Hand-over after the visit: folding camera quadcopter

The customer is a consumer brand that sells outdoor gadgets and has them made under contract. It wants a ready-to-fly camera drone for holidaymakers who have never flown, and expects to sell 30,000 a year. It goes out under the brand's colour, which may change between batches, at least on top.

What they need:
- Take-off mass 249 g with battery. At 250 g it falls into the next legal class.
- Rating: 7.6 V, 36 W mean in flight, 20 minutes on a charge.
- Full thrust at least 1.6 times the weight, for light wind.
- Folded, it goes into a pouch of 210 x 190 x 80 mm inside. Open, with the rotors turning, it stays within 500 mm each way.
- A 4K camera, tilted from the remote control between level and straight down. Pictures go to a phone on 5 GHz and to a microSD card that is changed from outside. Control is on 2.4 GHz.
- It holds its place by satellite and shows lights to someone standing below.
- The battery is changed by hand. It is charged outside the craft with the brand's existing USB balancing lead for two cells, which has a 3-pole JST XH plug at 2.5 mm pitch.
- People will push the opened craft about: 20 N sideways at any rotor, against the end of its unfolding, must do no harm.
- If one rotor is blocked, all four stop.
- Users change a propeller with a small screwdriver. The brand's repair desk changes a motor without opening the body.
- Used outdoors in the dry, 0 to 40 °C.

The maker is a contract factory with a toolroom, plastics moulding, painting, circuit board assembly and hand assembly lines. Its suppliers nearby do machining, sheet metal, die casting, forging, extrusion, wire and springs, rubber, printing and standard components.

**Design reasoning**

**Twenty minutes under 250 g**

I start with energy. 36 W for a third of an hour is 12 Wh, so at 7.6 V I need 1,600 mAh (7.6 x 1.6 = 12.2 Wh). Two pouch cells of that size weigh 28 g each. In hover each rotor lifts 0.249 x 9.81 / 4 = 0.61 N, and the thrust target asks for 0.98 N.

Rotor size settles the power. The ideal hover power, T^1.5 / √(2ρA), is 1.9 W per rotor at 185 mm diameter and rises as the diameter falls. Rotors of 120 mm, straight on their motors, need 2.9 W; at equal efficiency 20 minutes become 13. Rotors of 210 mm must stand 25 mm farther apart. At the same arm angles each arm then grows by 20 mm and the folded craft by 40 mm, to about 226 mm, which is too long for the pouch. I take 185 mm, with 7 mm between the tip circles of front and rear rotors.

**Arms that pass each other**

Open, the rotors sweep 438 x 377 mm, so the arms must fold. I turn them about vertical posts. The two posts on a side stand 63 mm apart and each arm reaches 124 mm to the end of its pod, so arms at one height would collide. I set the front arms 17.7 mm above the rear ones. The beams are 12.6 mm deep over their spine, which leaves 5 mm between them. The front arms fold rearward first, then the rear arms forward, 125° each.

The body has three shells. With two, the lid would also close the hinges, and anyone opening it to reach the flight board would release all four arms. Instead a frame sits between bottom and top shell. Bottom shell and frame hold each hinge post at both ends, the flight board and satellite module sit on the frame, and the painted top shell carries only the power button.

Each post has a 9 mm barrel and a 6.6 mm journal above it, and a 2 mm screw joins it to the frame. An acetal shim leaves the arm 0.25 mm of end float. For the 20 N push I put one stop sector above and one below the arm's root. The moment is 20 x 106 = 2,120 N mm; at a mean radius of 6.25 mm that is 340 N, or 170 N per sector if they share it. On about 5.8 mm² this is 29 MPa, close to the yield of polypropylene.

I have chosen the rotor hands so that the drive's reaction, up to 16 mN m, presses every arm open against its stop. With the opposite hands it would push the arms toward folding, and one failed detent would drop the craft. A sprung acetal plunger drops into a notch of the post and holds the arm when the rotors stand still: 17 N on a 35° flank at about 4 mm radius gives 17 x 0.7 x 4 = 48 N mm before friction, three times the drive's reaction. Each notch lies 5° past its stop, so the plunger keeps pressing the arm home.

**A large rotor from a small motor**

I estimate 9 mN m at 3,750 rpm per rotor in hover, and 16 mN m at full current. A 10 x 20 mm coreless motor gives 2.5 mN m at 40,000 rpm and 2 A, so it cannot drive the rotor directly. A 9-tooth brass pinion on a 66-tooth acetal gear, module 0.3, gives 7.33 to 1. Full load then needs 16 / 7.33 = 2.2 mN m before losses.

Motor and rotor shaft sit in one glass-filled polypropylene carrier, because one piece then sets the gear centres. These stand at 11.30 mm, 0.05 mm over nominal, since the acetal gear grows: 40 K of warming adds about 0.04 mm to its radius. Each of the carrier's two seats has a position zone of 0.04 mm, so together they bring the gears at most 0.04 mm closer. The toolroom corrects the mould on its first shots until they keep to this. Zones of 0.13 and 0.10 mm would let the seats take 0.115 mm of the 0.125 mm root clearance, and warm gears would jam. The 3 mm aluminium shaft runs in two MR63 bearings, 20.5 mm between centres. The tower over the motor has six slots and the gear cover twelve vents, so rotor wash passes the motor.

Each propeller is a two-part hub with two blades that swing on posts and are flung out by the rotation. One cross screw holds it to the shaft.

**Head, pack and boards**

The camera sits in a 22 mm ball on plastic trunnions under the nose. A 2 g servo turns it through two equal gears of 34 teeth. Foam washers brake the head with about 4 mN m, and the servo gives 30 mN m. Stops lie 5° past level and 5° past straight down.

The pack slides in from the tail. Its case is welded shut, and a latch outside each side wall is freed by one pinch. The balance socket is in its nose, reached when the pack is out. Every transistor on the protection board is doubled, which halves their heat.

The flight board lies on the frame's deck, partly above the battery. Each motor has a transistor, a flyback diode and a 50 milliohm shunt on it. The processor limits each motor to 2 A and stops all four if one stays blocked for 0.2 s. Satellite and compass module sit behind it on the frame, away from the motors. The video board is in the belly, with its card slot in the belly's right edge.

Each arm carries a motor pair and a lamp pair, which are soldered to the flight board, as are the battery's two leads. The wires pass the post on the side to which the arm folds, so folding slackens them. The lamp shines down through the arm's underside.

**Making and building it**

At 30,000 a year every plastic piece that we make is injection moulded. Walls are mostly 0.9 mm to save mass, with about 1° of draft, and openings where the mould halves shut on each other lean 3°. Shells, arm uppers and hubs are ABS. Arm lowers, gear covers and blades are polypropylene, which is lighter. Pinions are turned and hobbed, shafts cut from bar, ground, milled and drilled, springs coiled. Motors, bearings, servo, camera, radio modules, connectors and screws are bought.

The drives go into the arm uppers first, then the lower halves and gear covers. Video board, battery plug, camera and servo go into the bottom shell. The arms drop onto their posts, the shims follow, and the frame closes the hinges with four screws. Flight board, satellite module, soldered leads, plugs, top shell, propellers and battery come last.

**Against the brief**

- Mass: missed on paper. My tally is 245 g, with the arm and battery leads soldered to the flight board; connectors would add 3.8 g. The wires weigh about 4 g, which makes 249 g, and solder, paint and the small parts on the boards come on top. Larger stops will add more. Before release the shells and arms must lose these grams, and the first mouldings must be weighed.
- 7.6 V: met, by two cells of 3.8 V. 36 W and 20 minutes: narrowly missed by estimate. Four motors at 1.2 A take 36.5 W and the video board with its camera 2 W more, so 12.2 Wh lasts 19 minutes to empty, less with a reserve. Larger cells add mass. Will the brand accept this or pay for more efficient brushless motors?
- Thrust: 1.1 N per rotor at 2 A, 1.8 times the weight, is an estimate to be tested.
- Pouch: met, at 186 x 160 x 71 mm in 210 x 190 x 80 mm. The width is that of the rear blades, which lie splayed 18° from their arms; over the pods it is 124 mm.
- Open size: met, 438 x 377 mm of the 500 mm allowed each way.
- Camera tilt: to be tested. The stops allow the full range. A straight rear edge of the ball's opening would clear it by under 0.1 mm, no more than the trunnions' play, so that edge is hollowed and leaves about 0.35 mm.
- 4K camera, both radio bands, card, satellite hold and lights: provided; picture, radio, position hold and the lamps' visibility from below to be tested.
- Battery change and charging lead: met. One pinch frees the pack, and its socket is the 3-pole XH at 2.5 mm pitch that the lead needs.
- 20 N at a rotor: missed at 40 °C, where polypropylene yields below 29 MPa; even in the cool the stops have almost no margin, and if one sector touches first it takes twice the stress, well over yield. Larger stop faces, stronger ribs for them to meet, and a bottom shell deep enough for them at the rear hinges, must be worked out and tested.
- Blocked rotor: to be tested.
- Propeller: met, one screw. Motor: met with the body shut; propeller, gear cover and carrier come off with five screws, and two leads are unsoldered.
- 0 to 40 °C: to be tested. At 0 °C the cells give less charge and current, so flight time and thrust must be measured there. Of the gears' 0.125 mm root clearance the carrier's seats take at most 0.04 mm, the gear's growth 0.04 mm and the gears' runout, at a guess, 0.03 mm, which leaves 0.015 mm. The protection board sits in a closed case, and with single transistors my estimates of its hottest spot at high load run from 85 to 127 °C. Doubled transistors halve the rise above 40 °C, if they make all the heat: 40 + 45 / 2 = 63 °C to 40 + 87 / 2 = 84 °C. Beside lithium cells even that may risk fire, so the cells' temperature, with their own heat, must be worked out and tested before release. If it passes their maker's limit, the transistors must move away from the cells' tabs.
- Colour: met by painting only the top shell and its button.

Two trade-offs are my own. Brushed motors need one transistor each, but their brushes wear, and how many flights they last is still to be tested. And soldered leads save 3.8 g, but slow repair.

**Weak stops, hot pack, surplus grams**

The model that follows lacks the larger stops, the stronger ribs and the deeper bottom shell at the rear hinges. The stops, the gear seats of the first mouldings, the cells' temperature and the mass hold up release, and so does the brand's answer on flight time.

design.py (build123d, millimetres) builds the pieces and their assembly, and ends with product, the parts list, where each made piece names the folder of its shop programs. Its other words: bodies: what moves as one, the first standing still; joins: how the copies of a body hold; joints: a tree, each at 0 in the pose drawn; stops: copies that meet at the end of a range; couples: gears, screws, belts and cables; followers: pushed along until they touch; springs: their two ends; cables: drawn only; order: each copy with the way it comes from, and how far; show: about six seconds of the product at work; limbs: a latch, tab or flap that bends as part of its piece; yearly: how many are made in a year; spec: the ratings, loads, sizes and flows of such a product; drives: what moves each axis; tools: tool points with their payload; balances: it walks, flies, swims or balances; tolerances: datums, sizes and fits that matter, by piece. Part 1 of 3:

FILE: design.py
import functools
import math

from build123d import *

# x runs to the craft's left, y to its tail; the body's pieces are built in place.

# ---- Mouldings and screws
WALL = 0.9  # the thinnest that ABS fills, for a take-off mass under 250 g
RIB = 0.9  # at its tip
TOP_WALL, CAMERA_WALL, BUTTON_WALL = 1, 1.05, 1.1
DRAFT, RIB_DRAFT = 1.0, 0.6
SHUT = 3  # lean of an opening's edge where the mould's halves shut on each other
LEAD_IN = 0.3
COVE, ROOT_COVE, LEAST_COVE = WALL / 2, 0.3, 0.25  # radii of inside corners: between walls, at the roots of ribs and bosses, and where room is tight
BLUNT = 25  # faces that turn by less need no radius
SMALL, SCREW, LARGE = 1.4, 1.7, 2.0  # thread-forming screws
PILOT = {SMALL: 1.1, SCREW: 1.35, LARGE: 1.6}
CLEAR = {SMALL: 1.6, SCREW: 1.9, LARGE: 2.2}
BOSS = {SMALL: 3, SCREW: 3.5, LARGE: 4}
WELL = {SMALL: 3.1, SCREW: 3.7, LARGE: 4.4}
SEAT = 1  # plastic under a screw's head

# ---- Arms: x along the arm from its pivot, z from the seam between its halves
PIVOT_X = 42
PIVOT_Y = {"front": -30.5, "rear": 32.5}
ARM_Z = {"front": 31.6, "rear": 13.9}
ARM_ANGLE = {"front": -38, "rear": 37}  # open, from the cross axis
FOLD = {"front": 125, "rear": -125}
POD_DROP = {"front": 9.3, "rear": 4.2}  # the pod's underside below the seam
ARM_LENGTH, ARM_WIDTH = 106, 17
ARM_TOP, ARM_ROOT_DEPTH, ARM_END_DEPTH, ARM_FLAT = 5.8, 6.3, 3.8, 13
ARM_CHAMFER, ARM_EDGE = 1.4, 0.5
SPINE_WIDTH, SPINE_HEIGHT, SPINE_FROM = 7, 0.5, 12
ARM_SCREWS, ARM_TABS, WIRE_CLIPS = (28, 68), (38, 60), (52, 82.5)
COVER_FROM, COVER_GAP = 75, 0.2  # the joint between the arm's lower half and its gear cover
WIRE_SLOT, WIRE_LANE = 2.6, 4.4
POST_D, POST_STEP, JOURNAL_D, POST_TOP, PIN_END, PIVOT_PLAY = 9, -0.5, 6.6, 7.8, 4, 0.25  # the post runs through the whole arm, into the frame
SHIM_D, SHIM, HINGE_FLOAT = 9.4, 0.3, 0.25
STOP_SPAN, STOP_IN, STOP_OUT, STOP_BELOW, STOP_ABOVE, STOP_RIB = 110, 5, 7.5, 2.4, 3, 1.6
NOTCH_X, NOTCH_FLANK = 3.4, 35  # the detent holds about 0.1 N m
NOTCH_PAST, PLUNGER_RIDE = 5, 0.3  # each notch lies past its stop, so the plunger rides on a flank and presses the arm home
PLUNGER_NOSE, PLUNGER_WIDTH, PLUNGER_HEIGHT, PLUNGER_SHOULDER, PLUNGER_END, SPIGOT_D = 4, 5.6, 4.9, 8.8, 12, 2.5
PLUNGER_Z, PLUNGER_PLAY, PLUNGER_TRAVEL = -2.8, 0.1, (-0.35, 1)
SPRING_WIRE, SPRING_D, SPRING_COILS, SPRING_FREE, SPRING_FITTED = 0.7, 4.2, 9, 13.7, 10.5  # 17 N in a notch, 20 N between them
LAMP_X = WIRE_CLIPS[0]  # under the beam, well away from the gears
LENS_D, LENS_FLANGE, LENS_RECESS, LENS_TOP, STUD_D, STUD_X = 7.2, 9.4, 5, 2.2, 1.2, 3.7
LAMP_BOARD, LAMP_PADS = (-8, 5.6, 6, 0.8), (-6.2, 1.3)  # from x, to x, width, thickness; the wires' holes

# ---- Pods: x from the rotor's axis, z from the pod's underside
CASE_IN, CASE_OUT, CASE_WIDTH, CASE_TOP = -11.5, 18, 29, 17.5
TOWER_IN, TOWER_OUT, TOWER_WIDTH, TOWER_TOP, HEEL_IN = -22, 8.6, 18, 36, -18
SLOT_WIDTH, SLOT_BOTTOM, SIDE_SLOTS, END_SLOTS = 1.8, 21, (-16, -10.2), (-2.8, 2.8)
CASE_ROUND, TOWER_ROUND, SOLE_ROUND = 3, 3.2, 1.8
TOWER_DRAFT, SLOTTED_TO = 0.7, -10.5  # the tower's wall is plain again beyond its slots
POD_SCREW = 13.8
POD_VENTS, POD_VENT, POD_VENT_Y = (-8.2, -5.4, -2.6, 2.6, 5.4, 8.2), (1.7, 9), 5.6  # the rotor's wash enters the tower's slots, passes the motor and leaves here
COVER_SCREWS = (COVER_FROM + 4.5, ARM_LENGTH + POD_SCREW)
MODULE, PINION_TEETH, GEAR_TEETH, PINION_SHIFT, PINION_BACKLASH = 0.3, 9, 66, 0.25, 0.03
MESH_PLAY = 0.05  # added to the gears' centre distance, so that the teeth do not bottom as the acetal wheel warms
MOTOR_ZONE, BEARING_ZONE = 0.04, 0.04  # position tolerances of the carrier's two seats that set this distance; the mould is corrected to keep them
MOTOR_X = -MODULE * (PINION_TEETH + GEAR_TEETH) / 2 - MESH_PLAY
PINION_Z, PINION_WIDTH, PINION_BORE, PINION_MOUTH = 5.9, 3.6, 1, 1.3
MOTOR_D, MOTOR_LENGTH, MOTOR_SHAFT, MOTOR_STICKOUT, TERMINAL = 10, 20, 1, 5.5, 2
PLATE_Z, PLATE, SLEEVE, SLEEVE_D, CRUSH_RIBS, CRUSH = 10, 1, 10, 11.9, 4, 0.09
SLEEVE_RING, SLEEVE_WINDOW = 2.5, 6  # above its ring the sleeve is open to the cooling air
MOTOR_Z = PLATE_Z + PLATE
CARRIER_SCREWS = [(-6.5, side * 10.6) for side in (1, -1)]
BEARING_BORE, BEARING_D, BEARING_WIDTH, TUBE_D = 3, 6, 2.5, 7.7  # MR63, and the carrier's tube round it
BEARING_Z = (PLATE_Z, 30.5)
TUBE_TOP = BEARING_Z[1] + BEARING_WIDTH
TUBE_RIBS, TUBE_PLAY, TUBE_LEAD = (0, 120, -120), 0.04, 0.8  # the tower holds the tube's top snugly, from all sides
GEAR_Z, GEAR_WIDTH, GEAR_HUB, GEAR_RIM, SPOKES = 6.4, 2.5, 4.9, 16.8, 6
SHAFT_Z, SHAFT_OUT, KNURL, CROSS_HOLE = 4.6, 1.2, 4, 1.5
SHAFT_FLAT, FLAT_Z = 1.1, 41  # it turns the hub, and lines the cross holes up
SHAFT_DROP, SHAFT_REST = 0.4, 2  # with its propeller off, the shaft sinks so far, onto a pip of that size in the gear cover

# ---- Propellers: the same z as the pods
HUB_Z, HUB_PLATE, HUB_GAP, HUB_CAP, HUB_LENGTH, HUB_WIDTH, NECK_D = 39.5, 2.2, 3.7, 2.8, 23, 8.5, 5.2
BLADE_Z = HUB_Z + HUB_PLATE + HUB_GAP / 2
HUB_SPLIT = HUB_Z + HUB_PLATE + HUB_GAP
BLADE_PIVOT, BLADE_POST, EYE_D, EYE_HEIGHT, BLADE_NECK, BLADE_FOLD = 7.8, 3.4, 6.6, 3.5, 4.8, 90
CROSS_SEAT = 2.75
GATE_ROOM = 0.55  # in the hub, for the gate's vestige on the back of a blade's eye
END_FLOAT = 0.2
SPLAY = 18  # of the folded rear blades from their arm
BLADE_LIFT = 1.1  # of the aerofoil above the eye
# along the blade from its pivot: leading edge, trailing edge, pitch, thickness, thickness at the edges, camber
BLADE_ROWS = [(4.4, 3, -3, 0, 3.2, 2.9, 0.1), (7.5, 4.5, -7.5, 13, 2.4, 1.3, 0.2), (11, 6, -11.5, 20, 1.7, 0.8, 0.5), (15, 7.8, -12.4, 21, 1.4, 0.7, 0.8),
              (20, 9, -12.2, 20.5, 1.25, 0.7, 0.9), (28, 8.7, -11.4, 20, 1.15, 0.7, 0.9), (40, 7.8, -10.2, 18.5, 1.05, 0.7, 0.8), (55, 6.5, -8.8, 17, 0.95, 0.7, 0.6),
              (70, 5.2, -7.3, 15.5, 0.9, 0.7, 0.5), (79.5, 4.4, -6.4, 14.5, 0.85, 0.7, 0.3), (83.2, 3.8, -6.1, 14, 0.85, 0.7, 0.3), (84.5, 2.6, -5.9, 14, 0.85, 0.7, 0.2)]
# corner: level, side, hand (1 anticlockwise from above), the rotor's angle from x; with these hands the drives press the arms open
CORNERS = {"front left": ("front", 1, 1, 43), "front right": ("front", -1, -1, -52), "rear left": ("rear", 1, -1, -52), "rear right": ("rear", -1, 1, 41)}

# ---- Body
BELLY, DECK = 4, 38
HULL_PLAN = [(0, -92.8, 4), (28.7, -82, 3), (33.1, -41, 0), (33.1, -21, 0), (30.3, -18, 0), (30.3, 52, 0), (31.8, 57, 0), (31.8, 73, 6), (0, 74.5, 60)]
HULL_LEAN = 1.5
LUG_TIP, LUG_WIDTH, LUG_CORNER, LUG_HEIGHT, LUG_ROUND, LUG_GAP = 51.3, 18.4, 6, 5, 2.4, SHIM + HINGE_FLOAT
LOWER_LUG = {"front": 21.2, "rear": BELLY}
PILLAR_X, PILLAR_TOP, GUARD_X = 33.1, 27, 37.4
PILLAR_EDGE = {"front": 33.8, "rear": 33.5}  # where the wall beside the folded arm meets its lug
BEAD_X, BEAD_TOP = 34.8, 44.2  # the step at the root of each front lug
FRONT_SEAM, REAR_SEAM, NOSE_SEAM = ARM_Z["front"] - ARM_ROOT_DEPTH, ARM_Z["rear"] + ARM_TOP + LUG_GAP, 33
LOWER_SEAM = [(-110, NOSE_SEAM), (-80, NOSE_SEAM), (-64, 35), (-45, FRONT_SEAM), (-16, FRONT_SEAM), (-4, REAR_SEAM), (90, REAR_SEAM)]
UPPER_SEAM = [(-110, 40.3), (-80, 40.3), (-60, 43.4), (-41, 44.2), (-22, 47.4), (-17, 50.4), (55, 49.6), (62, 40.3), (90, 40.3)]
# along the body: height of the ridge, x and height of the crease, rise of the crown between them
ROOF_ROWS = [(-96, 41, 24.5, 35.8, 0.2), (-80, 48, 25, 43, 0.25), (-64, 53.2, 25.5, 47.8, 0.5), (-48, 56.1, 26.2, 50.7, 1.05), (-32, 57.3, 27.2, 52.5, 1.15), (-16, 57.6, 28, 53.3, 1.05),
             (0, 57.7, 28.2, 53.5, 1.05), (16, 57.7, 28.2, 53.5, 1.05), (32, 57.4, 28.2, 53.4, 1), (48, 56.6, 28.2, 52.9, 0.9), (64, 55, 28.2, 51.7, 0.8), (80, 52.6, 28.2, 49.8, 0.7)]
FACET = 0.9  # slope outside the crease
TAIL_SLOPE, TAIL_ROUND = [(60, 57), (75.5, 42)], 4
PANEL_WIDTH, PANEL_FROM, PANEL_DEPTH = 17.2, -21.5, 0.7
PANEL_TAPER = 0.25  # slope of its steps inside the shell
BROW_NOTCH = (15.5, 12.7, 37.4)  # half width below and above, top
CHIN_Y, CHEEK_Z = -81, 8.3
CHEEK_PLAN = [(19.5, CHIN_Y + 0.6, 3), (23.6, -49.2, 0)]
UNDERSIDE = [(CHIN_Y - 2, NOSE_SEAM), (-60, 22), (-52, BELLY), (65, BELLY), (75, 19)]
CAMERA_SLOT = (10.7, -58.6, 26)  # half width, rear end, top
FEET, FOOT_D, PAD_D, PAD = [(24, -43.5), (22, 45)], 8.6, 6, 1.5
SHELL_SCREWS = [(23.8, -66), (26.6, 59)]
VENTS, VENT_WIDTH, VENT_PITCH, VENT_ROWS = 9, 2.6, 3.8, [(-36.5, -30.5), (-25, -11), (-3, 11), (14, 28), (31, 45), (48, 60)]
DECK_WINDOWS = [(-9.6, 9.6, -78, -54), (-11, 11, -40, -12), (-11, 11, -4, 15), (-26.5, 26.5, 17.5, 47), (-23.5, 23.5, 51, 70.5)]
SIDE_WINDOWS = [(13.8, 27.4, -40, -12), (13.8, 27.4, -8.5, 12.3), (7, 28, -62, -45.5), (13.2, 26, -78.5, -70)]
RAIL_X = 12.4  # of the frame's ribs, which carry the board and hold the battery down
BUTTON_PLAN = [(3.2, -39.5, 2), (7, -32, 8), (8.3, -22.8, 1)]
BUTTON_Y, BUTTON_PLAY, BUTTON_COLLAR, BUTTON_TRAVEL = -30, 0.25, 52.7, 0.25
BUTTON_FLOAT = 0.4  # under its collar, so that no tolerance holds the switch down
BUTTON_FLANGE = BUTTON_COLLAR - BUTTON_FLOAT
TETHER_WIDTH, TETHER_ROOT, TETHER_SCREW = 4, -12, -10  # the springy tail by which the button hangs in the top shell

# ---- Camera
CAMERA_Y, CAMERA_Z, CAMERA_D, CAMERA_WIDTH, SNOUT_D, SNOUT, TILT = -69.3, 18.8, 22, 20, 13, 10.2, 90
TRUNNION_D, TRUNNION_PLAY, TRUNNION_END, TRUNNION_FLAT, GEAR_SOCKET = 4, 0.08, 12.4, 1.5, (12.1, 14)
DAMPER_D, DAMPER = 8, 1  # a foam washer on each trunnion, squeezed to 0.7: together they brake the head with 4 mN m
TILT_OVER, TILT_LUG_R, TILT_LUG_D, TILT_LUG = 5, 5.8, 2.4, 2  # a lug on the camera's gear meets a rib so far past each end of the tilt
TILT_LUG_ANGLE = 270 - TILT / 2
OPTIC_D, GLASS_D, OPTIC_BARREL, SENSOR = 9.6, 7.6, 7, 8.5  # M7 x 0.35 lens
OPTIC_SHOULDER, OPTIC_BACK, CAMERA_PINS, CAMERA_PIN_D = -1, 4, 7.4, 1.5
TILT_MODULE, TILT_TEETH, TILT_GEAR_X, TILT_GEAR_WIDTH = 0.5, 34, 12.6, 2.4
SERVO_Y = CAMERA_Y + TILT_MODULE * TILT_TEETH
SERVO_LENGTH, SERVO_WIDTH, SERVO_FROM, SERVO_TO, SERVO_EAR, SPLINE_D, SPLINE_TEETH, SPLINE = 16.2, 8.2, -7, 10, 5, 3.9, 15, (11, 14)
SERVO_MIDDLE = SERVO_Y + (SERVO_LENGTH - SERVO_WIDTH) / 2
SERVO_PAD, SERVO_SQUEEZE = (12, 9, 2), 0.6  # foam, through which the frame presses the servo into its cradle

PACK_FRONT, PACK_TAIL, PACK_WIDTH, PACK_HEIGHT, PACK_CORNER, PACK_PLAY, NOSE_PLAY = -5, 78.5, 36.8, 19.2, 2, 0.25, 0.1
PACK_Z = BELLY + WALL + 0.05
PACK_SPLIT, PACK_TOP = PACK_Z + PACK_HEIGHT / 2, PACK_Z + PACK_HEIGHT
CELL, CELL_Y, CELL_Z = (34, 60, 8), 37, PACK_Z + WALL  # with room for swelling above, and ahead for the balance socket's pins
CELL_SEAL, TAB_X, TAB = (30, 3, 0.8), 8, (5, 3, 0.2)  # the sealed edge; the foil tabs, and their size as they lie on the board
CELL_FRONT, CELL_REAR = CELL_Y - CELL[1] / 2 + CELL_SEAL[1], CELL_Y + CELL[1] / 2
# A latch stands beside each wall of the closed case. A pinch of 4 N frees both and draws the pack; they stop on the case.
LATCH_ROOT, LATCH_GAP, LATCH_THICK, LATCH_HEIGHT = 53, 2.4, 2.1, 8.3
LATCH_X = PACK_WIDTH / 2 + LATCH_GAP + LATCH_THICK
LATCH_SWING = round(math.degrees(math.atan(LATCH_GAP / (PACK_TAIL - PACK_CORNER - LATCH_ROOT))), 1)
BARB_Y, BARB, BARB_HEIGHT, BARB_PLAY = 68.3, 1.2, 3.4, 0.3
GRIP_RIDGES, GRIP, GRIP_LIP = (73.2, 75.4), 2, 2.8
DOOR = LATCH_X + BARB_PLAY  # half width; an upturned pack's latches do not pass the frame's narrower part of it
GUARD_BOARD, GUARD_Y = (34.4, 17, 0.8), 2.2
GUARD_BACK = GUARD_Y + GUARD_BOARD[2]
CELL_PAD = (28, CELL_FRONT - GUARD_BACK, 7)  # foam between the board's pins and the cells
CUSHION = (26, 48, 2)  # foam under the lid: it holds the cells down, and gives as they swell
BALANCE, BALANCE_X, BALANCE_PITCH, BALANCE_PINS = (5.75, 9.9, 7), -12, 2.5, 0.5  # JST XH, 3 poles, for the balancing USB charging lead
SOCKET, BLADE_PITCH, PLUG_DEPTH, FUNNEL = (12, 6), 3.2, 5, 0.5  # the pack's blade connector
PLUG_Y = PACK_FRONT - 0.3  # the pack stops on the shell, short of the plug's face
BOARD, BOARD_Y, BOARD_Z = (40, 64, 0.8), -14, 41
BOARD_TOP = BOARD_Z + BOARD[2]
BOARD_SCREWS = [(side * 16.8, BOARD_Y + end * 28.8) for side in (1, -1) for end in (1, -1)]
SWITCH_WIDTH, SWITCH_BODY, SWITCH_HEIGHT, SWITCH_KNOB = 6, 3.5, 5, 3.5
BAROMETER, FOAM = (7.2, -10), (6, 6, 4)
# poles, pitch, width, depth and height of the board's sockets: Molex PicoBlade (side entry)
SOCKETS = {"Servo": (3, 1.25, 5.5, 5.5, 3.5), "Video": (4, 1.25, 6.75, 5.5, 3.5), "GPS": (6, 1.25, 9.25, 5.5, 3.5)}
# the leads of arms and battery are soldered to the board, which saves their connectors' mass
ARM_PAD_X, ARM_PAD_Y, ARM_PAD_PITCH = 16.6, {"front": -26, "rear": 3}, 2
POWER_PADS = (7, 2)  # x of minus and plus, at the board's rear edge
# the middle of each socket's mouth, and the way it is turned
MOUTHS = {"Servo": [(-9, BOARD_Y - BOARD[1] / 2, -90)], "Video": [(9, BOARD_Y - BOARD[1] / 2, -90)], "GPS": [(-8.5, BOARD_Y + BOARD[1] / 2, 90)]}
PLUG_OUT, RADIO_AERIAL = 2.2, (-10.5, 8.5)
GPS, GPS_Y, GPS_Z, GPS_SCREW, PATCH = (29, 22, 1), 49, 43, 12, (18, 18, 2)  # on the frame: no lead runs to the top shell
VIDEO, VIDEO_X, VIDEO_Y, VIDEO_Z, VIDEO_SCREWS = (36, 18, 1), -10.3, -27.8, 9.2, (15.5, -2)
CARD_SOCKET, CARD_SLOT = (13, 13, 1.8), (3.2, 12)  # microSD; it opens in the belly's right edge
AERIAL_D, AERIAL_LENGTH, AERIAL_AT, AERIAL_CLIPS = 3.6, 26, (23.8, -8, 11), (-3, 12)

CENTRED_UP = (Align.CENTER, Align.CENTER, Align.MIN)
CENTRED_DOWN = (Align.CENTER, Align.CENTER, Align.MAX)


# ---- Drafted bodies, from which the mouldings are built
def slope(degrees):
    return math.tan(math.radians(degrees))


def rect(x0, x1, y0, y1, r=0, r1=None):
    """Corners (x, y, radius) of a rectangle; r1 is the radius at x1 if it differs."""
    r1 = r if r1 is None else r1
    return [(x0, y0, r), (x1, y0, r1), (x1, y1, r1), (x0, y1, r)]


def whole(half):
    """A plan from its left half."""
    return half + [(-x, y, r) for x, y, r in half[::-1] if x]


def both(*solids):
    """These and their twins on the right."""
    return [*solids, *(s.mirror(Plane.YZ) for s in solids)]


def outline(corners, z, inset=0.0):
    """The closed line at height z through rounded corners, anticlockwise, moved in by inset."""
    points = [Vector(x, y, z) for x, y, _ in corners]
    ways = [(b - a).normalized() for a, b in zip(points, points[1:] + points[:1])]
    bends, edges = [], []
    for k, (point, (_, _, r)) in enumerate(zip(points, corners)):
        a, b = ways[k - 1], ways[k]
        half = math.atan2(a.cross(b).Z, a.dot(b)) / 2
        inward = Vector(-(a + b).Y, (a + b).X).normalized()
        corner = point + inward * (inset / math.cos(half))
        r = r and max(r - inset * math.copysign(1, half), 0.3)
        reach = r * math.tan(abs(half))
        bends.append((corner - a * reach, corner + inward * math.copysign(r / math.cos(half) - r, half), corner + b * reach))
    for bend, following in zip(bends, bends[1:] + bends[:1]):
        if (bend[0] - bend[2]).length > 1e-6:
            edges.append(Edge.make_three_point_arc(*bend))
        if (bend[2] - following[0]).length > 1e-6:
            edges.append(Edge.make_line(bend[2], following[0]))
    return Wire(edges)


def inside(profile, wall):
    """A cup's profile (z, inset) from rim to floor, moved in by wall; it runs 1 past the rim."""
    if not wall:
        return profile
    way = math.copysign(1, profile[-1][0] - profile[0][0])
    leans = [math.atan2(b[1] - a[1], abs(b[0] - a[0])) for a, b in zip(profile, profile[1:])] + [math.pi / 2]
    moved = [(profile[0][0] - way, profile[0][1] + wall / math.cos(leans[0]) - math.tan(leans[0]))]
    for (z, inset), p, q in zip(profile[1:], leans, leans[1:]):
        mitre = wall / math.cos((q - p) / 2)
        moved.append((z - way * mitre * math.sin((p + q) / 2), inset + mitre * math.cos((p + q) / 2)))
    if (moved[-1][0] - moved[-2][0]) * way < 0.1:
        moved[-2:] = [(moved[-1][0], moved[-2][1])]
    return moved


def skin(corners, profile, wall=0.0):
    """A body on that plan with that profile, or the room inside its wall."""
    return Solid.make_loft([outline(corners, z, inset) for z, inset in inside(profile, wall)], ruled=True)


def cup(rim, floor, *edge, draft=DRAFT):
    """A drafted profile from rim to floor; edge: (short of the floor, inset) for each break of its rounded edge."""
    way = math.copysign(1, floor - rim)
    lean = (abs(floor - rim) - edge[0][0]) * slope(draft)
    return [(rim, 0), *((floor - way * short, lean + inset) for short, inset in edge)]


def dome(corners, rim, floor, radius, wall=0.0, draft=DRAFT):
    """A drafted cup on that plan with a rounded edge, or the room inside its wall."""
    body = skin(corners, cup(rim, floor, (0, 0), draft=draft), wall)
    return body.fillet(radius - wall, body.edges().group_by(Axis.Z)[-1 if floor > rim else 0])


def rib(corners, tip, root, draft=RIB_DRAFT):
    """A rib or pocket with that plan at its tip, growing toward its root."""
    return skin(corners, [(tip, 0), (root, -abs(root - tip) * slope(draft))])


def post(x, y, tip, root, d, draft=RIB_DRAFT, lead=0.0):
    """A boss or cored hole, d across at its tip; lead chamfers the tip or, if negative, flares the root."""
    way, grown = math.copysign(1, root - tip), d / 2 + abs(root - tip) * slope(draft)
    start = [(d / 2 - lead, tip), (d / 2, tip + way * lead)] if lead > 0 else [(d / 2, tip)]
    end = [(grown, root + way * lead), (grown - lead, root)] if lead < 0 else [(grown, root)]
    section = Wire.make_polygon([(x + r, y, z) for r, z in [(0, tip), *start, *end, (0, root)]])
    return Solid.revolve(Face(section), 360, Axis((x, y, 0), (0, 0, 1)))


def pilot(x, y, mouth, bottom, screw):
    """The blind hole of a thread-forming screw, with its lead-in; a deep one is drafted."""
    depth = abs(mouth - bottom)
    draft = RIB_DRAFT if depth > 5 else 0
    return post(x, y, bottom, mouth, PILOT[screw] - 2 * (depth - 2 * screw) * slope(draft), draft, -0.2)


def across(points, x0=-70, x1=70):
    """A side view (y, z), drawn out from x0 to x1."""
    return Solid.extrude(Face(Wire.make_polygon([(x0, y, z) for y, z in points])), (x1 - x0, 0, 0))


def beside(seam, z):
    """All between a seam and the height z."""
    return across([*seam, (seam[-1][0], z), (seam[0][0], z)])


def u_slot(y, z, d, top, x0, x1, draft=DRAFT):
    """A round-bottomed slot along x, open upward."""
    flare = d / 2 + (top - z) * slope(draft)
    a, b = (x0, y - d / 2, z), (x0, y + d / 2, z)
    rim = Wire([Edge.make_three_point_arc(a, (x0, y, z - d / 2), b), *Wire.make_polygon([b, (x0, y + flare, top), (x0, y - flare, top), a], close=False).edges()])
    return Solid.extrude(Face(rim), (x1 - x0, 0, 0))


def sector(section, span):
    """A section (r, z), turned through span degrees, half to each side of +x."""
    return Solid.revolve(Face(Wire.make_polygon([(r, 0, z) for r, z in section])), span, Axis.Z).rotate(Axis.Z, -span / 2)


def joined(first, *others):
    return first.fuse(*others).clean().solid()


def sharp_edges(part, way=-1):
    """The edges along which two faces of part meet in an inside corner or, with way 1, an outside one."""
    sides = {}
    for face in part.faces():
        for edge in face.edges():
            sides.setdefault(edge, []).append((face.normal_at(edge @ 0.5), edge))
    pairs = [pair for pair in sides.values() if len(pair) == 2]
    return ShapeList(edge for (a, edge), (b, _) in pairs if a.get_angle(b) > BLUNT and way * a.cross(b).dot(edge % 0.5) > 0)


def roots(builder):
    """The inside corners in which the features added last meet the moulding."""
    new = set(builder.edges(Select.NEW))
    return sharp_edges(builder.part).filter_by(lambda edge: edge in new)


def coved(ribs):
    """Ribs and bosses that run into each other, with a radius in the upright corners between them."""
    return ribs.fillet(COVE, sharp_edges(ribs).filter_by(lambda edge: abs((edge @ 1 - edge @ 0).Z) > 4))


def rounded(room, rim, radius=COVE):
    """A room with its edges rounded, but for those of its open end (rim: 1 above, -1 below): they are the inside corners of the walls round it."""
    end = set(room.edges().group_by(Axis.Z)[-1 if rim > 0 else 0])
    return room.fillet(radius, sharp_edges(room, 1).filter_by(lambda edge: edge not in end)) if radius else room


def gear_face(module, teeth, shift=0.0, backlash=0.05):
    """Involute teeth of 20 degrees, with a tooth on +x."""
    pressure, pitch = math.radians(20), module * teeth / 2
    base, tip, root = pitch * math.cos(pressure), pitch + module * (1 + shift), pitch - module * (1.25 - shift)
    involute = lambda r: math.tan(a := math.acos(min(base / r, 1))) - a
    half = lambda r: (module * (math.pi / 2 + 2 * shift * math.tan(pressure)) - backlash) / (2 * pitch) + involute(pitch) - involute(r)
    at = lambda r, a: Vector(r * math.cos(a), r * math.sin(a))
    step, edges = 2 * math.pi / teeth, []
    radii = (root, (root + tip) / 2, tip)
    for k in range(teeth):
        rising, falling = [at(r, k * step - half(r)) for r in radii], [at(r, k * step + half(r)) for r in radii[::-1]]
        edges += [Edge.make_three_point_arc(*rising), Edge.make_line(rising[2], falling[0]), Edge.make_three_point_arc(*falling),
                  Edge.make_line(falling[2], at(root, (k + 1) * step - half(root)))]
    return Face(Wire(edges))


# ---- Body shells
def roof(drop=0.0):
    """All under the top shell's crowned roof, lowered by drop."""
    sections = []
    for y, ridge, x, crease, crown in ROOF_ROWS:
        ridge, x, crease = ridge - drop, x - 0.35 * drop, crease - drop
        skirt = [(x, y, crease), (36, y, crease - FACET * (36 - x)), (36, y, 15)]
        arcs = [Edge.make_three_point_arc((0, y, ridge), (s * x / 2, y, (ridge + crease) / 2 + crown), (s * x, y, crease)) for s in (1, -1)]
        sections.append(Wire([arcs[0], *Wire.make_polygon(skirt + [(-a, b, c) for a, b, c in skirt[::-1]], close=False).edges(), arcs[1]]))
    return Solid.make_loft(sections)


def hull(top, wall=0.0):
    """The leaning side walls of frame and top shell, up to top."""
    return skin(whole(HULL_PLAN), [(z, wall + (z - REAR_SEAM) * slope(HULL_LEAN)) for z in (REAR_SEAM - 2, top)])


def kinks(sides):
    """The upright edges of the side walls at the plan's sharp corners."""
    places = [Vector(x, y, REAR_SEAM) for x, y, r in whole(HULL_PLAN) if not r]
    return [min(sides.edges().group_by(Axis.Z, tol_digits=0)[1], key=lambda edge: edge.distance_to(place)) for place in places]


def ahead_of_tail(wall=0.0):
    (y0, z0), (y1, z1) = [(y - 1.4 * wall, z) for y, z in TAIL_SLOPE]
    return across([(-110, 10), (y1 + (z1 - 10) * (y1 - y0) / (z0 - z1), 10), (y0 - 5 * (y1 - y0) / (z0 - z1), z0 + 5), (-110, z0 + 5)])


def panel_back(wall):
    """A keel under the sunk panel: where it leaves the roof, the wall's step tapers."""
    half, front = PANEL_WIDTH / 2 + wall, PANEL_FROM - wall
    edges = [(y, ridge - wall - PANEL_DEPTH - 0.6) for y, ridge, *_ in ROOF_ROWS[4:]]
    keel = Solid.make_loft([Wire.make_polygon([(x, y, z + (abs(x) - half) * PANEL_TAPER) for x in (0, 2 * half, -2 * half)]) for y, z in edges])
    return keel & across([(front - 9, edges[0][1] + 9 * PANEL_TAPER), (front + 40, edges[0][1] - 40 * PANEL_TAPER), (78, 40), (78, 61), (front - 9, 61)])


@functools.cache
def canopy(wall=0.0, coves=False):
    """The top shell's outer body with its sunk middle panel, or the room inside it."""
    half, sides = PANEL_WIDTH / 2 + wall, hull(62, wall)
    panel = across([(PANEL_FROM - wall, 45), (78, 45), (78, 61), (PANEL_FROM - wall, 61)], -half, half)
    if coves:
        sides, panel = sides.fillet(wall, kinks(sides)), panel_back(wall)
    panel -= roof(wall + PANEL_DEPTH)
    body = ((sides & roof(wall)) & ahead_of_tail(wall)).solid()
    tail = max(body.faces(), key=lambda face: face.normal_at().dot(Vector(0, 1, 1)))
    return (body.fillet(TAIL_ROUND - wall, tail.edges().sort_by(Axis.Z)[-4:]) - panel).solid()


def button_opening(inset, tip, root):
    return skin(whole(BUTTON_PLAN), [(tip, inset), (root, inset - abs(root - tip) * slope(RIB_DRAFT))])


@functools.cache
def make_top_shell():
    with BuildPart() as shell:
        add(canopy())
        fillet(sharp_edges(shell.part), ROOT_COVE)
        add(canopy(TOP_WALL, coves=True), mode=Mode.SUBTRACT)
        add(beside(UPPER_SEAM, 0), mode=Mode.SUBTRACT)
        fillet(sharp_edges(shell.part).filter_by(lambda edge: edge.center().Y > CHIN_Y), COVE)
        fillet(sharp_edges(shell.part).filter_by(lambda edge: edge.center().Y < CHIN_Y), ROOT_COVE)
        bosses = [post(0, TETHER_SCREW, BUTTON_FLANGE, 60, BOSS[SMALL]), *both(*(post(x, y, DECK + WALL, 60, BOSS[SCREW], DRAFT) for x, y in SHELL_SCREWS))]
        add([b & canopy(WALL / 2) for b in bosses])
        fillet(roots(shell), ROOT_COVE)
        add(button_opening(-TOP_WALL, BUTTON_COLLAR, 60) & canopy(WALL / 2))
        split(bisect_by=Plane.YZ)
        fillet(sharp_edges(shell.part).filter_by(lambda edge: edge.center().X < PANEL_WIDTH), ROOT_COVE)
        for y in (-10, 12, 34):  # tabs that line the shell up with the frame
            add(rib(rect(26.3, 28.3, y - TOP_WALL / 2, y + TOP_WALL / 2), 48.5, 60) & canopy(WALL / 2))
        mirror(about=Plane.YZ)
        add(skin(whole(BUTTON_PLAN), [(BUTTON_FLANGE - 1, 0), (60, -0.08)]), mode=Mode.SUBTRACT)
        add([hole for x, y in SHELL_SCREWS for hole in both(pilot(x, y, DECK + WALL, DECK + WALL + 6, SCREW))], mode=Mode.SUBTRACT)
        add(pilot(0, TETHER_SCREW, BUTTON_FLANGE, BUTTON_FLANGE + 3.7, SMALL), mode=Mode.SUBTRACT)
    return shell.part


def button_cap(wall=0.0):
    return (skin(whole(BUTTON_PLAN), [(BUTTON_FLANGE - BUTTON_WALL - bool(wall), BUTTON_PLAY + wall), (60, BUTTON_PLAY + wall + 0.12)]) & roof(0.2 + wall)).solid()


@functools.cache
def make_power_button():
    with BuildPart() as button:
        add(button_cap())
        add(button_opening(-0.8, BUTTON_FLANGE, BUTTON_FLANGE - BUTTON_WALL))  # flange
        add(rib(rect(-TETHER_WIDTH / 2, TETHER_WIDTH / 2, BUTTON_PLAN[-1][1], TETHER_SCREW + 2.2, 0.5), BUTTON_FLANGE, BUTTON_FLANGE - BUTTON_WALL))
        add(button_cap(BUTTON_WALL), mode=Mode.SUBTRACT)
        with Locations((0, TETHER_SCREW, BUTTON_FLANGE)):
            Hole(CLEAR[SMALL] / 2)
        add(post(0, BUTTON_Y, BOARD_TOP + SWITCH_HEIGHT, 56.6, 2, lead=LEAD_IN))  # stem onto the switch
    return button.part


def lug_plan(level, tip=LUG_TIP, corner=LUG_CORNER):
    return rect(24, tip, PIVOT_Y[level] - LUG_WIDTH / 2, PIVOT_Y[level] + LUG_WIDTH / 2, 0, corner)


def arm_gap(level, tip, root):
    """The opening in a shoulder in which the arm swings; a guard wall stays on the side where it stands open."""
    y, way, half = PIVOT_Y[level], math.copysign(1, FOLD[level]), LUG_WIDTH / 2
    plans = []
    for z in (tip, root):
        draft, lean = (abs(z - tip) * slope(angle) for angle in (RIB_DRAFT, SHUT))
        room, side, guard, pillar, end = half - WALL - 0.25 + draft, half + 1 + lean, GUARD_X - lean, PILLAR_EDGE[level] - lean, LUG_TIP + 1 + lean
        corners = [(29 - draft, -room), (guard, -room), (guard, -side), (end, -side), (end, side), (pillar, side), (pillar, room), (29 - draft, room)]
        plans.append(outline([(x, y + way * v, 0) for x, v in corners[::int(way)]], z))
    return Solid.make_loft(plans, ruled=True)


def upper_rim(level):
    return ARM_Z[level] + ARM_TOP + LUG_GAP


def lower_rim(level):
    return ARM_Z[level] - ARM_ROOT_DEPTH


def upper_lug(level, wall=0.0):
    return dome(lug_plan(level), REAR_SEAM - 1, upper_rim(level) + LUG_HEIGHT, LUG_ROUND, wall)


def lower_lug(level, wall=0.0):
    return dome(lug_plan(level), ARM_Z[level] + 7, LOWER_LUG[level], SOLE_ROUND, wall)


def hinge_stops(level, lug, start, tip, root):
    """The ribs in a lug that an arm's sector meets, open and folded."""
    past, stops = math.copysign(1, FOLD[level]), []
    for angle, way in ((ARM_ANGLE[level], -past), (ARM_ANGLE[level] + FOLD[level], past)):
        stop = rib(rect(start, LUG_WIDTH / 2, *sorted((way * 0.04, way * STOP_RIB))), tip, root)
        stops += [stop.rotate(Axis.Z, angle + way * STOP_SPAN / 2).translate((PIVOT_X, PIVOT_Y[level], 0)) & lug(level, WALL / 2)]
    return stops


@functools.cache
def lugged_hull(wall=0.0):
    """The frame's hull with its upper lugs, or the room under its deck."""
    lugs = [upper_lug(level, wall) for level in PIVOT_Y]
    if wall:  # the side wall runs on above the deck, behind the front lug
        lugs[0] -= rib(rect(20, 31.5 + wall, -50, -10), DECK + WALL - wall, 50)
    return joined(hull(DECK + WALL - wall if wall else 55, wall), *both(*lugs))


def pillar(wall=0.0):
    """The step at the root of a rear lug."""
    return skin(lug_plan("rear", PILLAR_X, 0), cup(REAR_SEAM - 1, PILLAR_TOP, (1.5, 0), (0, 1.5)), wall)


def frame_body(wall=0.0):
    return joined(lugged_hull(wall), *both(pillar(wall)))


def frame_rooms():
    """The rooms under the deck, on each side of the wall behind the brow."""
    bulkhead = skin(rect(-35, 35, CHIN_Y + 0.2, CHIN_Y + 0.2 + RIB), [(z, (NOSE_SEAM - z) * slope(RIB_DRAFT)) for z in (REAR_SEAM - 5, DECK + 1)])
    return [rounded(room, -1) for room in (*(lugged_hull(WALL) - bulkhead).solids(), *both(pillar(WALL)))]


def frame_tub():
    """The room above the deck."""
    lean = WALL + (UPPER_SEAM[5][1] - REAR_SEAM) * slope(HULL_LEAN)
    return rounded(skin(whole(HULL_PLAN), [(DECK + WALL, lean + 0.12), (56, lean - 0.06)]), 1)


def frame_notches():
    """Openings in the frame's lower edge: the arms' gaps, the brow and the battery's door."""
    below, above, top = BROW_NOTCH
    brow = Solid.make_loft([outline(rect(-x, x, y, CHIN_Y - 1), z) for x, y, z in ((below + 0.5, -97, NOSE_SEAM - 1), (above, -96, top))], ruled=True)
    door = rib(rect(-PACK_WIDTH / 2 - PACK_PLAY, PACK_WIDTH / 2 + PACK_PLAY, 66, 77), PACK_TOP + PACK_PLAY, REAR_SEAM - 1, SHUT)
    return [*both(arm_gap("front", upper_rim("front"), FRONT_SEAM - 1)), brow, door]


def frame_hangers():
    half, _, _ = CAMERA_SLOT
    top, rail = DECK + WALL / 2, rect(RAIL_X - RIB / 2, RAIL_X + RIB / 2, PACK_FRONT + 1, 17)
    ramp = across([(PACK_FRONT, 0), (4, 0), (4, PACK_TOP + PACK_PLAY), (16.5, DECK - 1), (16.5, 50), (PACK_FRONT, 50)])
    hangers = both(rib(rect(half + 0.1, half + 0.1 + RIB, CAMERA_Y - 1.8, CAMERA_Y + 1.8), CAMERA_Z + TRUNNION_D / 2 + TRUNNION_PLAY, top),  # fingers on the trunnions
                   (rib(rail, PACK_TOP + PACK_PLAY, top) & ramp).solid())  # rails that lead the battery's nose down
    hangers += both(rib(rect(3.6, 3.6 + RIB, SERVO_MIDDLE - 3.5, SERVO_MIDDLE + 3.5), CAMERA_Z + SERVO_WIDTH / 2 + SERVO_PAD[2] - SERVO_SQUEEZE, top))  # on the servo's pad
    hangers += [rib(rect(-RIB / 2, RIB / 2, PLUG_Y - PLUG_DEPTH, PLUG_Y - 0.6), PACK_SPLIT + SOCKET[1] / 2 + 0.1, top)]  # on the battery plug
    beam_y = min(y for _, y in BOARD_SCREWS)
    hangers += [rib(rect(-31.9, 31.9, beam_y - RIB / 2, beam_y + RIB / 2), DECK - 6.5, top)]  # beam that bears a thumb on the button
    hangers += [rib(rect(-29.5, 29.5, GPS_Y - RIB / 2, GPS_Y + RIB / 2), DECK - 2, top)]  # beam under the GPS module
    for level, y in PIVOT_Y.items():
        ceiling, rim = upper_rim(level) + LUG_HEIGHT - WALL / 2, upper_rim(level)
        socket = post(PIVOT_X, y, rim, ceiling, SHIM_D - 0.2) - post(PIVOT_X, y, ceiling + 1, rim, JOURNAL_D + 0.05, lead=-LEAD_IN)  # it takes the post's end
        hangers += both(post(PIVOT_X, y, ARM_Z[level] + PIN_END, ceiling, BOSS[LARGE], lead=LEAD_IN), socket)
    return hangers


@functools.cache
def make_frame():
    with BuildPart() as frame:
        add(frame_body())
        fillet(sharp_edges(frame.part).filter_by(lambda edge: edge.center().Y < 0 or abs(edge.center().X) < PILLAR_X - 1), ROOT_COVE)
        add([*frame_rooms(), frame_tub(), beside(LOWER_SEAM, 0), beside(UPPER_SEAM, 70)], mode=Mode.SUBTRACT)
        add(frame_notches(), mode=Mode.SUBTRACT)
        with BuildSketch(Plane.XY.offset(DECK)):  # lightening windows and ways for the wires
            for x0, x1, y0, y1 in DECK_WINDOWS + SIDE_WINDOWS + [(-x1, -x0, y0, y1) for x0, x1, y0, y1 in SIDE_WINDOWS]:
                with Locations(((x0 + x1) / 2, (y0 + y1) / 2)):
                    RectangleRounded(x1 - x0, y1 - y0, 1.5)
            with Locations([(side * x, y) for x, y in SHELL_SCREWS for side in (1, -1)]):
                Circle(CLEAR[SCREW] / 2)
        extrude(amount=WALL, mode=Mode.SUBTRACT)
        for level in PIVOT_Y:
            add(both(*hinge_stops(level, upper_lug, SHIM_D / 2 - 0.6, upper_rim(level), upper_rim(level) + LUG_HEIGHT + WALL / 2)))
            fillet(roots(frame), COVE)
        add(frame_hangers())
        fillet(roots(frame), ROOT_COVE)
        add(both((dome(rect(28, BEAD_X, PIVOT_Y["front"] - LUG_WIDTH / 2 + 2, PIVOT_Y["front"] + LUG_WIDTH / 2 - 0.6, 1.5), BEAD_TOP - 1.6, BEAD_TOP, 1) - hull(55, WALL / 2)).solid()))
        add(both(rib(rect(RAIL_X - RIB / 2, RAIL_X + RIB / 2, -38.5, 7), BOARD_Z, DECK + WALL / 2)))  # under the board's button
        fillet(roots(frame), ROOT_COVE)
        seats = [(x, y, BOARD_Z) for x, y in BOARD_SCREWS] + [(side * GPS_SCREW, GPS_Y, GPS_Z) for side in (1, -1)]
        add([post(x, y, z, min(z - 4.7, DECK), BOSS[SMALL], 0) for x, y, z in seats])
        fillet(roots(frame), ROOT_COVE)
        add([pilot(x, y, z, z - 3.8, SMALL) for x, y, z in seats], mode=Mode.SUBTRACT)
        for level, y in PIVOT_Y.items():
            add(both(pilot(PIVOT_X, y, ARM_Z[level] + PIN_END, upper_rim(level) + LUG_HEIGHT - WALL, LARGE)), mode=Mode.SUBTRACT)
    return frame.part


@functools.cache
def belly_body(wall=0.0, cove=0.0):
    """The bottom shell's outer body with cheeks, lower lugs and feet, or the room inside it."""
    rim = DECK - 1
    plan = whole([(HULL_PLAN[1][0] - 0.9, CHIN_Y, 0), *HULL_PLAN[2:]])
    tub = skin(plan, [(rim, -0.05), (11, 0.45), (BELLY - 2, 6.5)], wall)
    keel = [(y, z) for y, z, _ in inset_side(UNDERSIDE, wall)]
    side = across([*keel, (keel[-1][0] + 2, rim + 2), (keel[0][0], rim + 2)])
    cheeks = skin(whole(CHEEK_PLAN), [(rim, -0.6), (CHEEK_Z + 4.5, 0), (CHEEK_Z + 1.4, 1.5), (CHEEK_Z, 4)], wall)
    lugs = [lower_lug(level, wall) for level in PIVOT_Y]
    feet = [rounded(post(x, y, PAD + wall, 10, FOOT_D - 2 * wall, 6), 1, cove) for x, y in FEET]
    if wall:
        return joined(rounded((tub & side).solid(), 1, cove), rounded(cheeks, 1, cove), *both(*lugs, *feet))
    side = joined(side, cheeks)
    return joined((tub & side.fillet(COVE, sharp_edges(side))).solid(), *both(*lugs, *feet))


def inset_side(points, wall):
    """An open side view (y, z), moved up and in by wall."""
    ways = [(Vector(*b) - Vector(*a)).normalized() for a, b in zip(points, points[1:])]
    pairs = zip(ways[:1] + ways, ways + ways[-1:])
    return [tuple(Vector(*p) + Vector(-(a + b).Y, (a + b).X) * (wall / (1 + a.dot(b)))) for p, (a, b) in zip(points, pairs)]


def belly_notches():
    """Openings in the bottom shell's upper edge: the rear arms' gaps and the battery's door."""
    sill, knee, top = BELLY + WALL, PACK_SPLIT + 1, REAR_SEAM + 1  # above the barbs' catches the door's sides lean out
    draft = (knee - sill) * slope(RIB_DRAFT)
    door = skin(rect(-DOOR, DOOR, 63, 77), [(sill, 0), (knee, -draft), (top, -draft - (top - knee) * slope(SHUT))])
    return [*both(arm_gap("rear", lower_rim("rear"), REAR_SEAM + 1)), door]


def along_camera(x0, x1, front, root):
    """A drafted block from the top of the camera's slot down to root, with the slot's leaning rear end."""
    _, end, top = CAMERA_SLOT
    draft, lean = ((top - root) * slope(angle) for angle in (RIB_DRAFT, SHUT))
    return Solid.make_loft([outline(rect(x0, x1, front, end), top), outline(rect(x0 - draft, x1 + draft, front - draft, end + lean), root)], ruled=True)


def camera_opening():
    return along_camera(-CAMERA_SLOT[0], CAMERA_SLOT[0], CHIN_Y - 3, 2)


def trunnion_slot():
    return u_slot(CAMERA_Y, CAMERA_Z, TRUNNION_D + 2 * TRUNNION_PLAY, CAMERA_SLOT[2] + 1, 0, 15, SHUT)


def trunnion_wall():
    """The wall beside the camera, in which its trunnion turns."""
    half, _, _ = CAMERA_SLOT
    return (along_camera(half - 1, half + WALL + 0.1, CHIN_Y, 0).cut(trunnion_slot(), camera_opening()).solid() & belly_body(WALL / 2)).solid()


def belly_wells(grown=0.0):
    """The screws' wells, cored from below."""
    wells = [post(x, y, DECK - SEAT + grown, 0, WELL[SCREW] + 2 * grown) for x, y in SHELL_SCREWS]
    wells += [post(PIVOT_X, y, ARM_Z[level] + PIN_END - SEAT + grown, LOWER_LUG[level] - 1, WELL[LARGE] + 2 * grown) for level, y in PIVOT_Y.items()]
    return both(*wells)


def hinge_post(level):
    """The post on which an arm turns, with a detent notch for each end of its travel, and its stops. Its journal holds the arm upright and centres the shim."""
    z, floor, past = ARM_Z[level], LOWER_LUG[level] + WALL / 2, math.copysign(NOTCH_PAST, FOLD[level])
    mouth = NOTCH_X + 2 * slope(NOTCH_FLANK)
    notch = rib([(NOTCH_X, 0, 0), (mouth, -2, 0), (mouth, 2, 0)], lower_rim(level), z + 1)
    notches = [notch.rotate(Axis.Z, ARM_ANGLE[level] + turn) for turn in (-past, FOLD[level] + past)]
    barrel = post(0, 0, z + POST_STEP, floor, POST_D - 0.05, lead=0.5).cut(*notches)
    journal = post(0, 0, z + POST_TOP, z + POST_STEP - 0.5, JOURNAL_D - 0.05, lead=0.4) - post(0, 0, z + PIN_END, z + POST_TOP + 1, BOSS[LARGE] + 0.25)
    return [joined(barrel.solid(), journal).translate((PIVOT_X, PIVOT_Y[level], 0)), *hinge_stops(level, lower_lug, POST_D / 2 - 1, lower_rim(level), LOWER_LUG[level])]


def battery_rail():
    """A low rail along the bay."""
    wide, narrow, stop = PACK_WIDTH / 2 + PACK_PLAY + 0.1, PACK_WIDTH / 2 + NOSE_PLAY, PACK_FRONT - 1.2
    inner = [(wide, 42, 0.4), (wide, 12, 40), (narrow, 3, 40), (narrow, PACK_FRONT, 0.55), (15.3, PACK_FRONT, 0.4)]
    plan = [(15.3, stop, 0.4), (narrow + RIB, stop, 1), (narrow + RIB, 3, 40), (wide + RIB, 12, 40), (wide + RIB, 42, 0.4), *inner]
    return (rib(plan, 13, 0) - across([(4, 13), (16, 8.5), (45, 8.5), (45, 15), (4, 15)])).solid()

def belly_fittings():
    x, _, z = AERIAL_AT
    low, front, rear = CAMERA_Z - SERVO_WIDTH / 2, SERVO_MIDDLE - SERVO_LENGTH / 2 - 0.1, SERVO_MIDDLE + SERVO_LENGTH / 2 + 0.1
    fittings = both(battery_rail()) + [post(VIDEO_X + dx, VIDEO_Y, VIDEO_Z, 0, BOSS[SMALL]) for dx in VIDEO_SCREWS]
    reach = TILT_LUG_R * math.sin(math.radians(TILT / 2 + TILT_OVER)) + TILT_LUG_D / 2 + 0.02
    fittings += [rib(rect(TILT_GEAR_X + TILT_GEAR_WIDTH + 0.4, 25, *sorted((CAMERA_Y + s * reach, CAMERA_Y + s * (reach + 1.2))), 0.4), CAMERA_Z - 2.5, 0) for s in (1, -1)]  # the tilt's stops
    fittings += both(*((rib(rect(x - AERIAL_D / 2 - 1, 32, y - RIB / 2, y + RIB / 2), z + 1.4, 0) - u_slot(x, z, AERIAL_D, z + 2, -y - 2, -y + 2).rotate(Axis.Z, -90)).solid() for y in AERIAL_CLIPS))
    fittings += [rib(rect(SERVO_TO + 0.1, SERVO_TO + 0.1 + RIB, SERVO_Y + 5.5, rear - 2), CAMERA_Z - 1, 0)]  # against the servo's face
    for x0 in (-4, SERVO_EAR - 0.1 - RIB):  # the servo's cradle; its ears bear on the second rib
        fittings += [(rib(rect(x0, x0 + RIB, front - 1.3, rear + 2.6, 0.4), CAMERA_Z + 1, 0) - rib(rect(-9, 9, front, rear), low, 25)).solid()]
    fittings += both(*(rib(rect(27.6, 29.3, y - RIB / 2, y + RIB / 2), REAR_SEAM + 2, BELLY) for y in (4, 47)))  # tabs that line the frame up
    plug, width = PLUG_Y - PLUG_DEPTH / 2, SOCKET[0] / 2
    pocket = rib(rect(-width - 3.1, width + 3.1, plug - 1.5, plug + 1.5), PACK_SPLIT + 2, 0)
    fittings += [pocket.cut(rib(rect(-width - 0.1, width + 0.1, plug - 4, plug + 4), PACK_SPLIT - SOCKET[1] / 2, 20), rib(rect(-width - 2.1, width + 2.1, plug - 0.6, plug + 0.6), BELLY + WALL, 20)).solid()]
    return [f & belly_body(WALL / 2) for f in fittings]


@functools.cache
def make_bottom_shell():
    with BuildPart() as shell:
        add(belly_body())
        fillet(sharp_edges(shell.part).filter_by(lambda edge: edge.center().Y < 0), ROOT_COVE)
        fillet(sharp_edges(shell.part).filter_by(lambda edge: edge.center().Y > 0), LEAST_COVE)
        add([belly_body(WALL, COVE), beside(LOWER_SEAM, 70), *belly_notches()], mode=Mode.SUBTRACT)
        add(belly_fittings())
        fillet(roots(shell), LEAST_COVE)
        add(camera_opening(), mode=Mode.SUBTRACT)
        add(both(trunnion_wall()))
        fillet(roots(shell), LEAST_COVE)
        add(both(rib(rect(DOOR + 0.03, 33, BARB_Y + BARB_PLAY, BARB_Y + BARB_PLAY + 1.2), PACK_SPLIT + 1, 0) & belly_body(WALL / 2)))  # catches for the battery's barbs
        add(both(*hinge_post("front"), *hinge_post("rear")))
        fillet(roots(shell), ROOT_COVE)
        add([tube - skin(rect(-40, 40, -100, 80), [(-1, 0), (rim, 0)]).cut(belly_body()) for (x, y), rim in zip(SHELL_SCREWS, (30, 20)) for tube in both(post(x, y, DECK, 0, WELL[SCREW] + 2 * WALL))])
        fillet(roots(shell), COVE)
        add(belly_wells(), mode=Mode.SUBTRACT)
        with BuildSketch(Plane.XY.offset(BELLY)):  # vents
            for y0, y1 in VENT_ROWS:
                with Locations((0, (y0 + y1) / 2)), GridLocations(VENT_PITCH, 0, VENTS, 1):
                    SlotOverall(y1 - y0, VENT_WIDTH, rotation=90)
        extrude(amount=WALL, mode=Mode.SUBTRACT)
        with BuildSketch(Plane.XY.offset(BELLY)), Locations((VIDEO_X - VIDEO[0] / 2 - 0.2, VIDEO_Y)):  # the memory card's slot
            RectangleRounded(*CARD_SLOT, 0.5, align=(Align.MAX, Align.CENTER))
        extrude(amount=8, mode=Mode.SUBTRACT)
        with Locations([(side * x, y, DECK) for x, y in SHELL_SCREWS for side in (1, -1)]):
            Hole(CLEAR[SCREW] / 2, SEAT + 0.1)
        with Locations([(side * PIVOT_X, y, ARM_Z[level] + PIN_END) for level, y in PIVOT_Y.items() for side in (1, -1)]):
            Hole(CLEAR[LARGE] / 2, SEAT + 0.1)
        add([pilot(VIDEO_X + dx, VIDEO_Y, VIDEO_Z, BELLY + WALL + 0.1, SMALL) for dx in VIDEO_SCREWS], mode=Mode.SUBTRACT)
        add(post(0, CAMERA_Y, CAMERA_SLOT[2], 2, CAMERA_D, SHUT) & rib(rect(-8, 8, CAMERA_Y, -50), CAMERA_SLOT[2], 2), mode=Mode.SUBTRACT)  # a hollow for the ball in its opening's rear edge
    return shell.part


# ---- Arms
def pod_plan(inner, outer, width, corner):
    return rect(ARM_LENGTH + inner, ARM_LENGTH + outer, -width / 2, width / 2, corner, width / 2)


CASE_PLAN = pod_plan(CASE_IN, CASE_OUT, CASE_WIDTH, 3.5)
TOWER_PLAN = pod_plan(TOWER_IN, TOWER_OUT, TOWER_WIDTH, 4)
BEAM_TAPER = (ARM_ROOT_DEPTH - ARM_END_DEPTH) / (ARM_LENGTH + TOWER_IN + 7 - ARM_FLAT)
LAMP = Location((LAMP_X, 0, BEAM_TAPER * (LAMP_X - ARM_FLAT) - ARM_ROOT_DEPTH), (0, -math.degrees(math.atan(BEAM_TAPER)), 0))


def beam_plan(end):
    return rect(-ARM_WIDTH / 2, end, -ARM_WIDTH / 2, ARM_WIDTH / 2, ARM_WIDTH / 2, 0)


def upper_beam(wall):
    """The beam above the seam and its spine, or the rooms inside them."""
    side = SPINE_WIDTH / 2 + 0.5 - 0.4 * wall
    return (skin(beam_plan(ARM_LENGTH + TOWER_IN + 7), cup(0, ARM_TOP, (ARM_CHAMFER, 0), (0, ARM_CHAMFER)), wall),
            skin(rect(SPINE_FROM + 0.4 * wall, ARM_LENGTH + TOWER_IN + 4, -side, side, 2, 0), [(ARM_TOP - 0.2 - wall, 0), (ARM_TOP + SPINE_HEIGHT - wall, 0.7)]))


@functools.cache
def arm_upper_body(level, wall=0.0):
    """Beam with its spine, tower and gear case above the seam, or what lies so far inside their skin."""
    drop = POD_DROP[level]
    return joined(*upper_beam(wall), dome(TOWER_PLAN, 0, TOWER_TOP - drop, TOWER_ROUND, wall, TOWER_DRAFT), dome(CASE_PLAN, 0, CASE_TOP - drop, CASE_ROUND, wall))


@functools.cache
def tower_room(level):
    """Behind the cooling slots the wall leans in, for cavity and core shut there."""
    knee, top = (z - POD_DROP[level] for z in (SLOT_BOTTOM - 0.5, TOWER_TOP))
    draft = knee * slope(TOWER_DRAFT)
    slotted = skin([(x, y, r * (x < ARM_LENGTH + SLOTTED_TO)) for x, y, r in pod_plan(TOWER_IN, -1, TOWER_WIDTH, 4)], [(0, 0), (knee, draft), (top, draft + (top - knee) * slope(SHUT))], WALL)
    slotted = slotted.fillet(TOWER_ROUND - WALL, slotted.edges().group_by(Axis.Z)[-1].sort_by(Axis.X)[:-1])
    return joined(slotted, dome(pod_plan(SLOTTED_TO, TOWER_OUT, TOWER_WIDTH, 4), 0, top, TOWER_ROUND, WALL, TOWER_DRAFT))


def arm_upper_room(level):
    return rounded(joined(*upper_beam(WALL), tower_room(level), dome(CASE_PLAN, 0, CASE_TOP - POD_DROP[level], CASE_ROUND, WALL)), -1)


def cooling_slots(level):
    """Round-ended slots that run down the tower from its top edge."""
    bottom, top, deep = SLOT_BOTTOM - POD_DROP[level], TOWER_TOP - POD_DROP[level] + 1, 2.3
    slot = (u_slot(0, bottom + SLOT_WIDTH / 2, SLOT_WIDTH, top + 1, -3, 3) & rib(rect(-0.4, deep, -3, 3), bottom - 1, top)).solid()
    places = [Location((x, -s * TOWER_WIDTH / 2), s * 90) for x in SIDE_SLOTS for s in (1, -1)] + [Location((TOWER_IN, y)) for y in END_SLOTS]
    return [slot.moved(Pos(ARM_LENGTH, 0) * place) for place in places]


def root_slot():
    """The slot through which the wires leave the arm's root."""
    return rib(rect(-ARM_WIDTH / 2 - 1, -4, -ARM_WIDTH / 2 - 1, ARM_WIDTH / 2 + 1), WIRE_SLOT, -1, SHUT)


def stop_sector(face, height):
    """It stands on that face of the arm's root."""
    way = math.copysign(1, face)
    return sector([(r, face + way * z) for r, z in ((STOP_IN, -0.2), (STOP_OUT, -0.2), (STOP_OUT, height - 0.6), (STOP_OUT - 0.6, height), (STOP_IN, height))], STOP_SPAN)


def end_boss(d, tip, root):
    """The boss of the screw at the pod's end, and its web to the wall."""
    return joined(post(COVER_SCREWS[1], 0, tip, root, d), rib(rect(COVER_SCREWS[1], ARM_LENGTH + CASE_OUT + 1, -0.7, 0.7), tip, root))


def wire_clip(x):
    """A rib across the beam that grips the motor's wires."""
    lanes = [rounded(rib(rect(x - 2, x + 2, s * WIRE_LANE - 0.85, s * WIRE_LANE + 0.85), 3.1, -1), -1) for s in (1, -1)]
    return rib(rect(x - RIB / 2, x + RIB / 2, -9, 9), 0.5, ARM_TOP + SPINE_HEIGHT).cut(*lanes).solid()


def joint_bridge():
    """Two ribs that bridge the cover's joint, with the bosses on each side of it and the last wire clip."""
    top = ARM_TOP + SPINE_HEIGHT
    ribs = [rib(rect(ARM_SCREWS[1] - 0.8, ARM_LENGTH + TOWER_IN + 0.8, *sorted((s * 1.1, s * (1.1 + RIB))), 0.4), 0, top) for s in (1, -1)]
    return coved(joined(*(post(x, 0, 0, top, BOSS[SMALL]) for x in (ARM_SCREWS[1], COVER_SCREWS[0])), *ribs, wire_clip(WIRE_CLIPS[1])))


def tube_rib(level):
    """A rib in the tower that bears on the carrier's bearing tube, with a lead-in at its tip."""
    tip = TUBE_TOP - POD_DROP[level] - 2
    return (rib(rect(TUBE_D / 2 + TUBE_PLAY, 10, -RIB / 2, RIB / 2), tip, TOWER_TOP, 0.5) - post(0, 0, tip + TUBE_LEAD, tip, TUBE_D, 35)).solid()
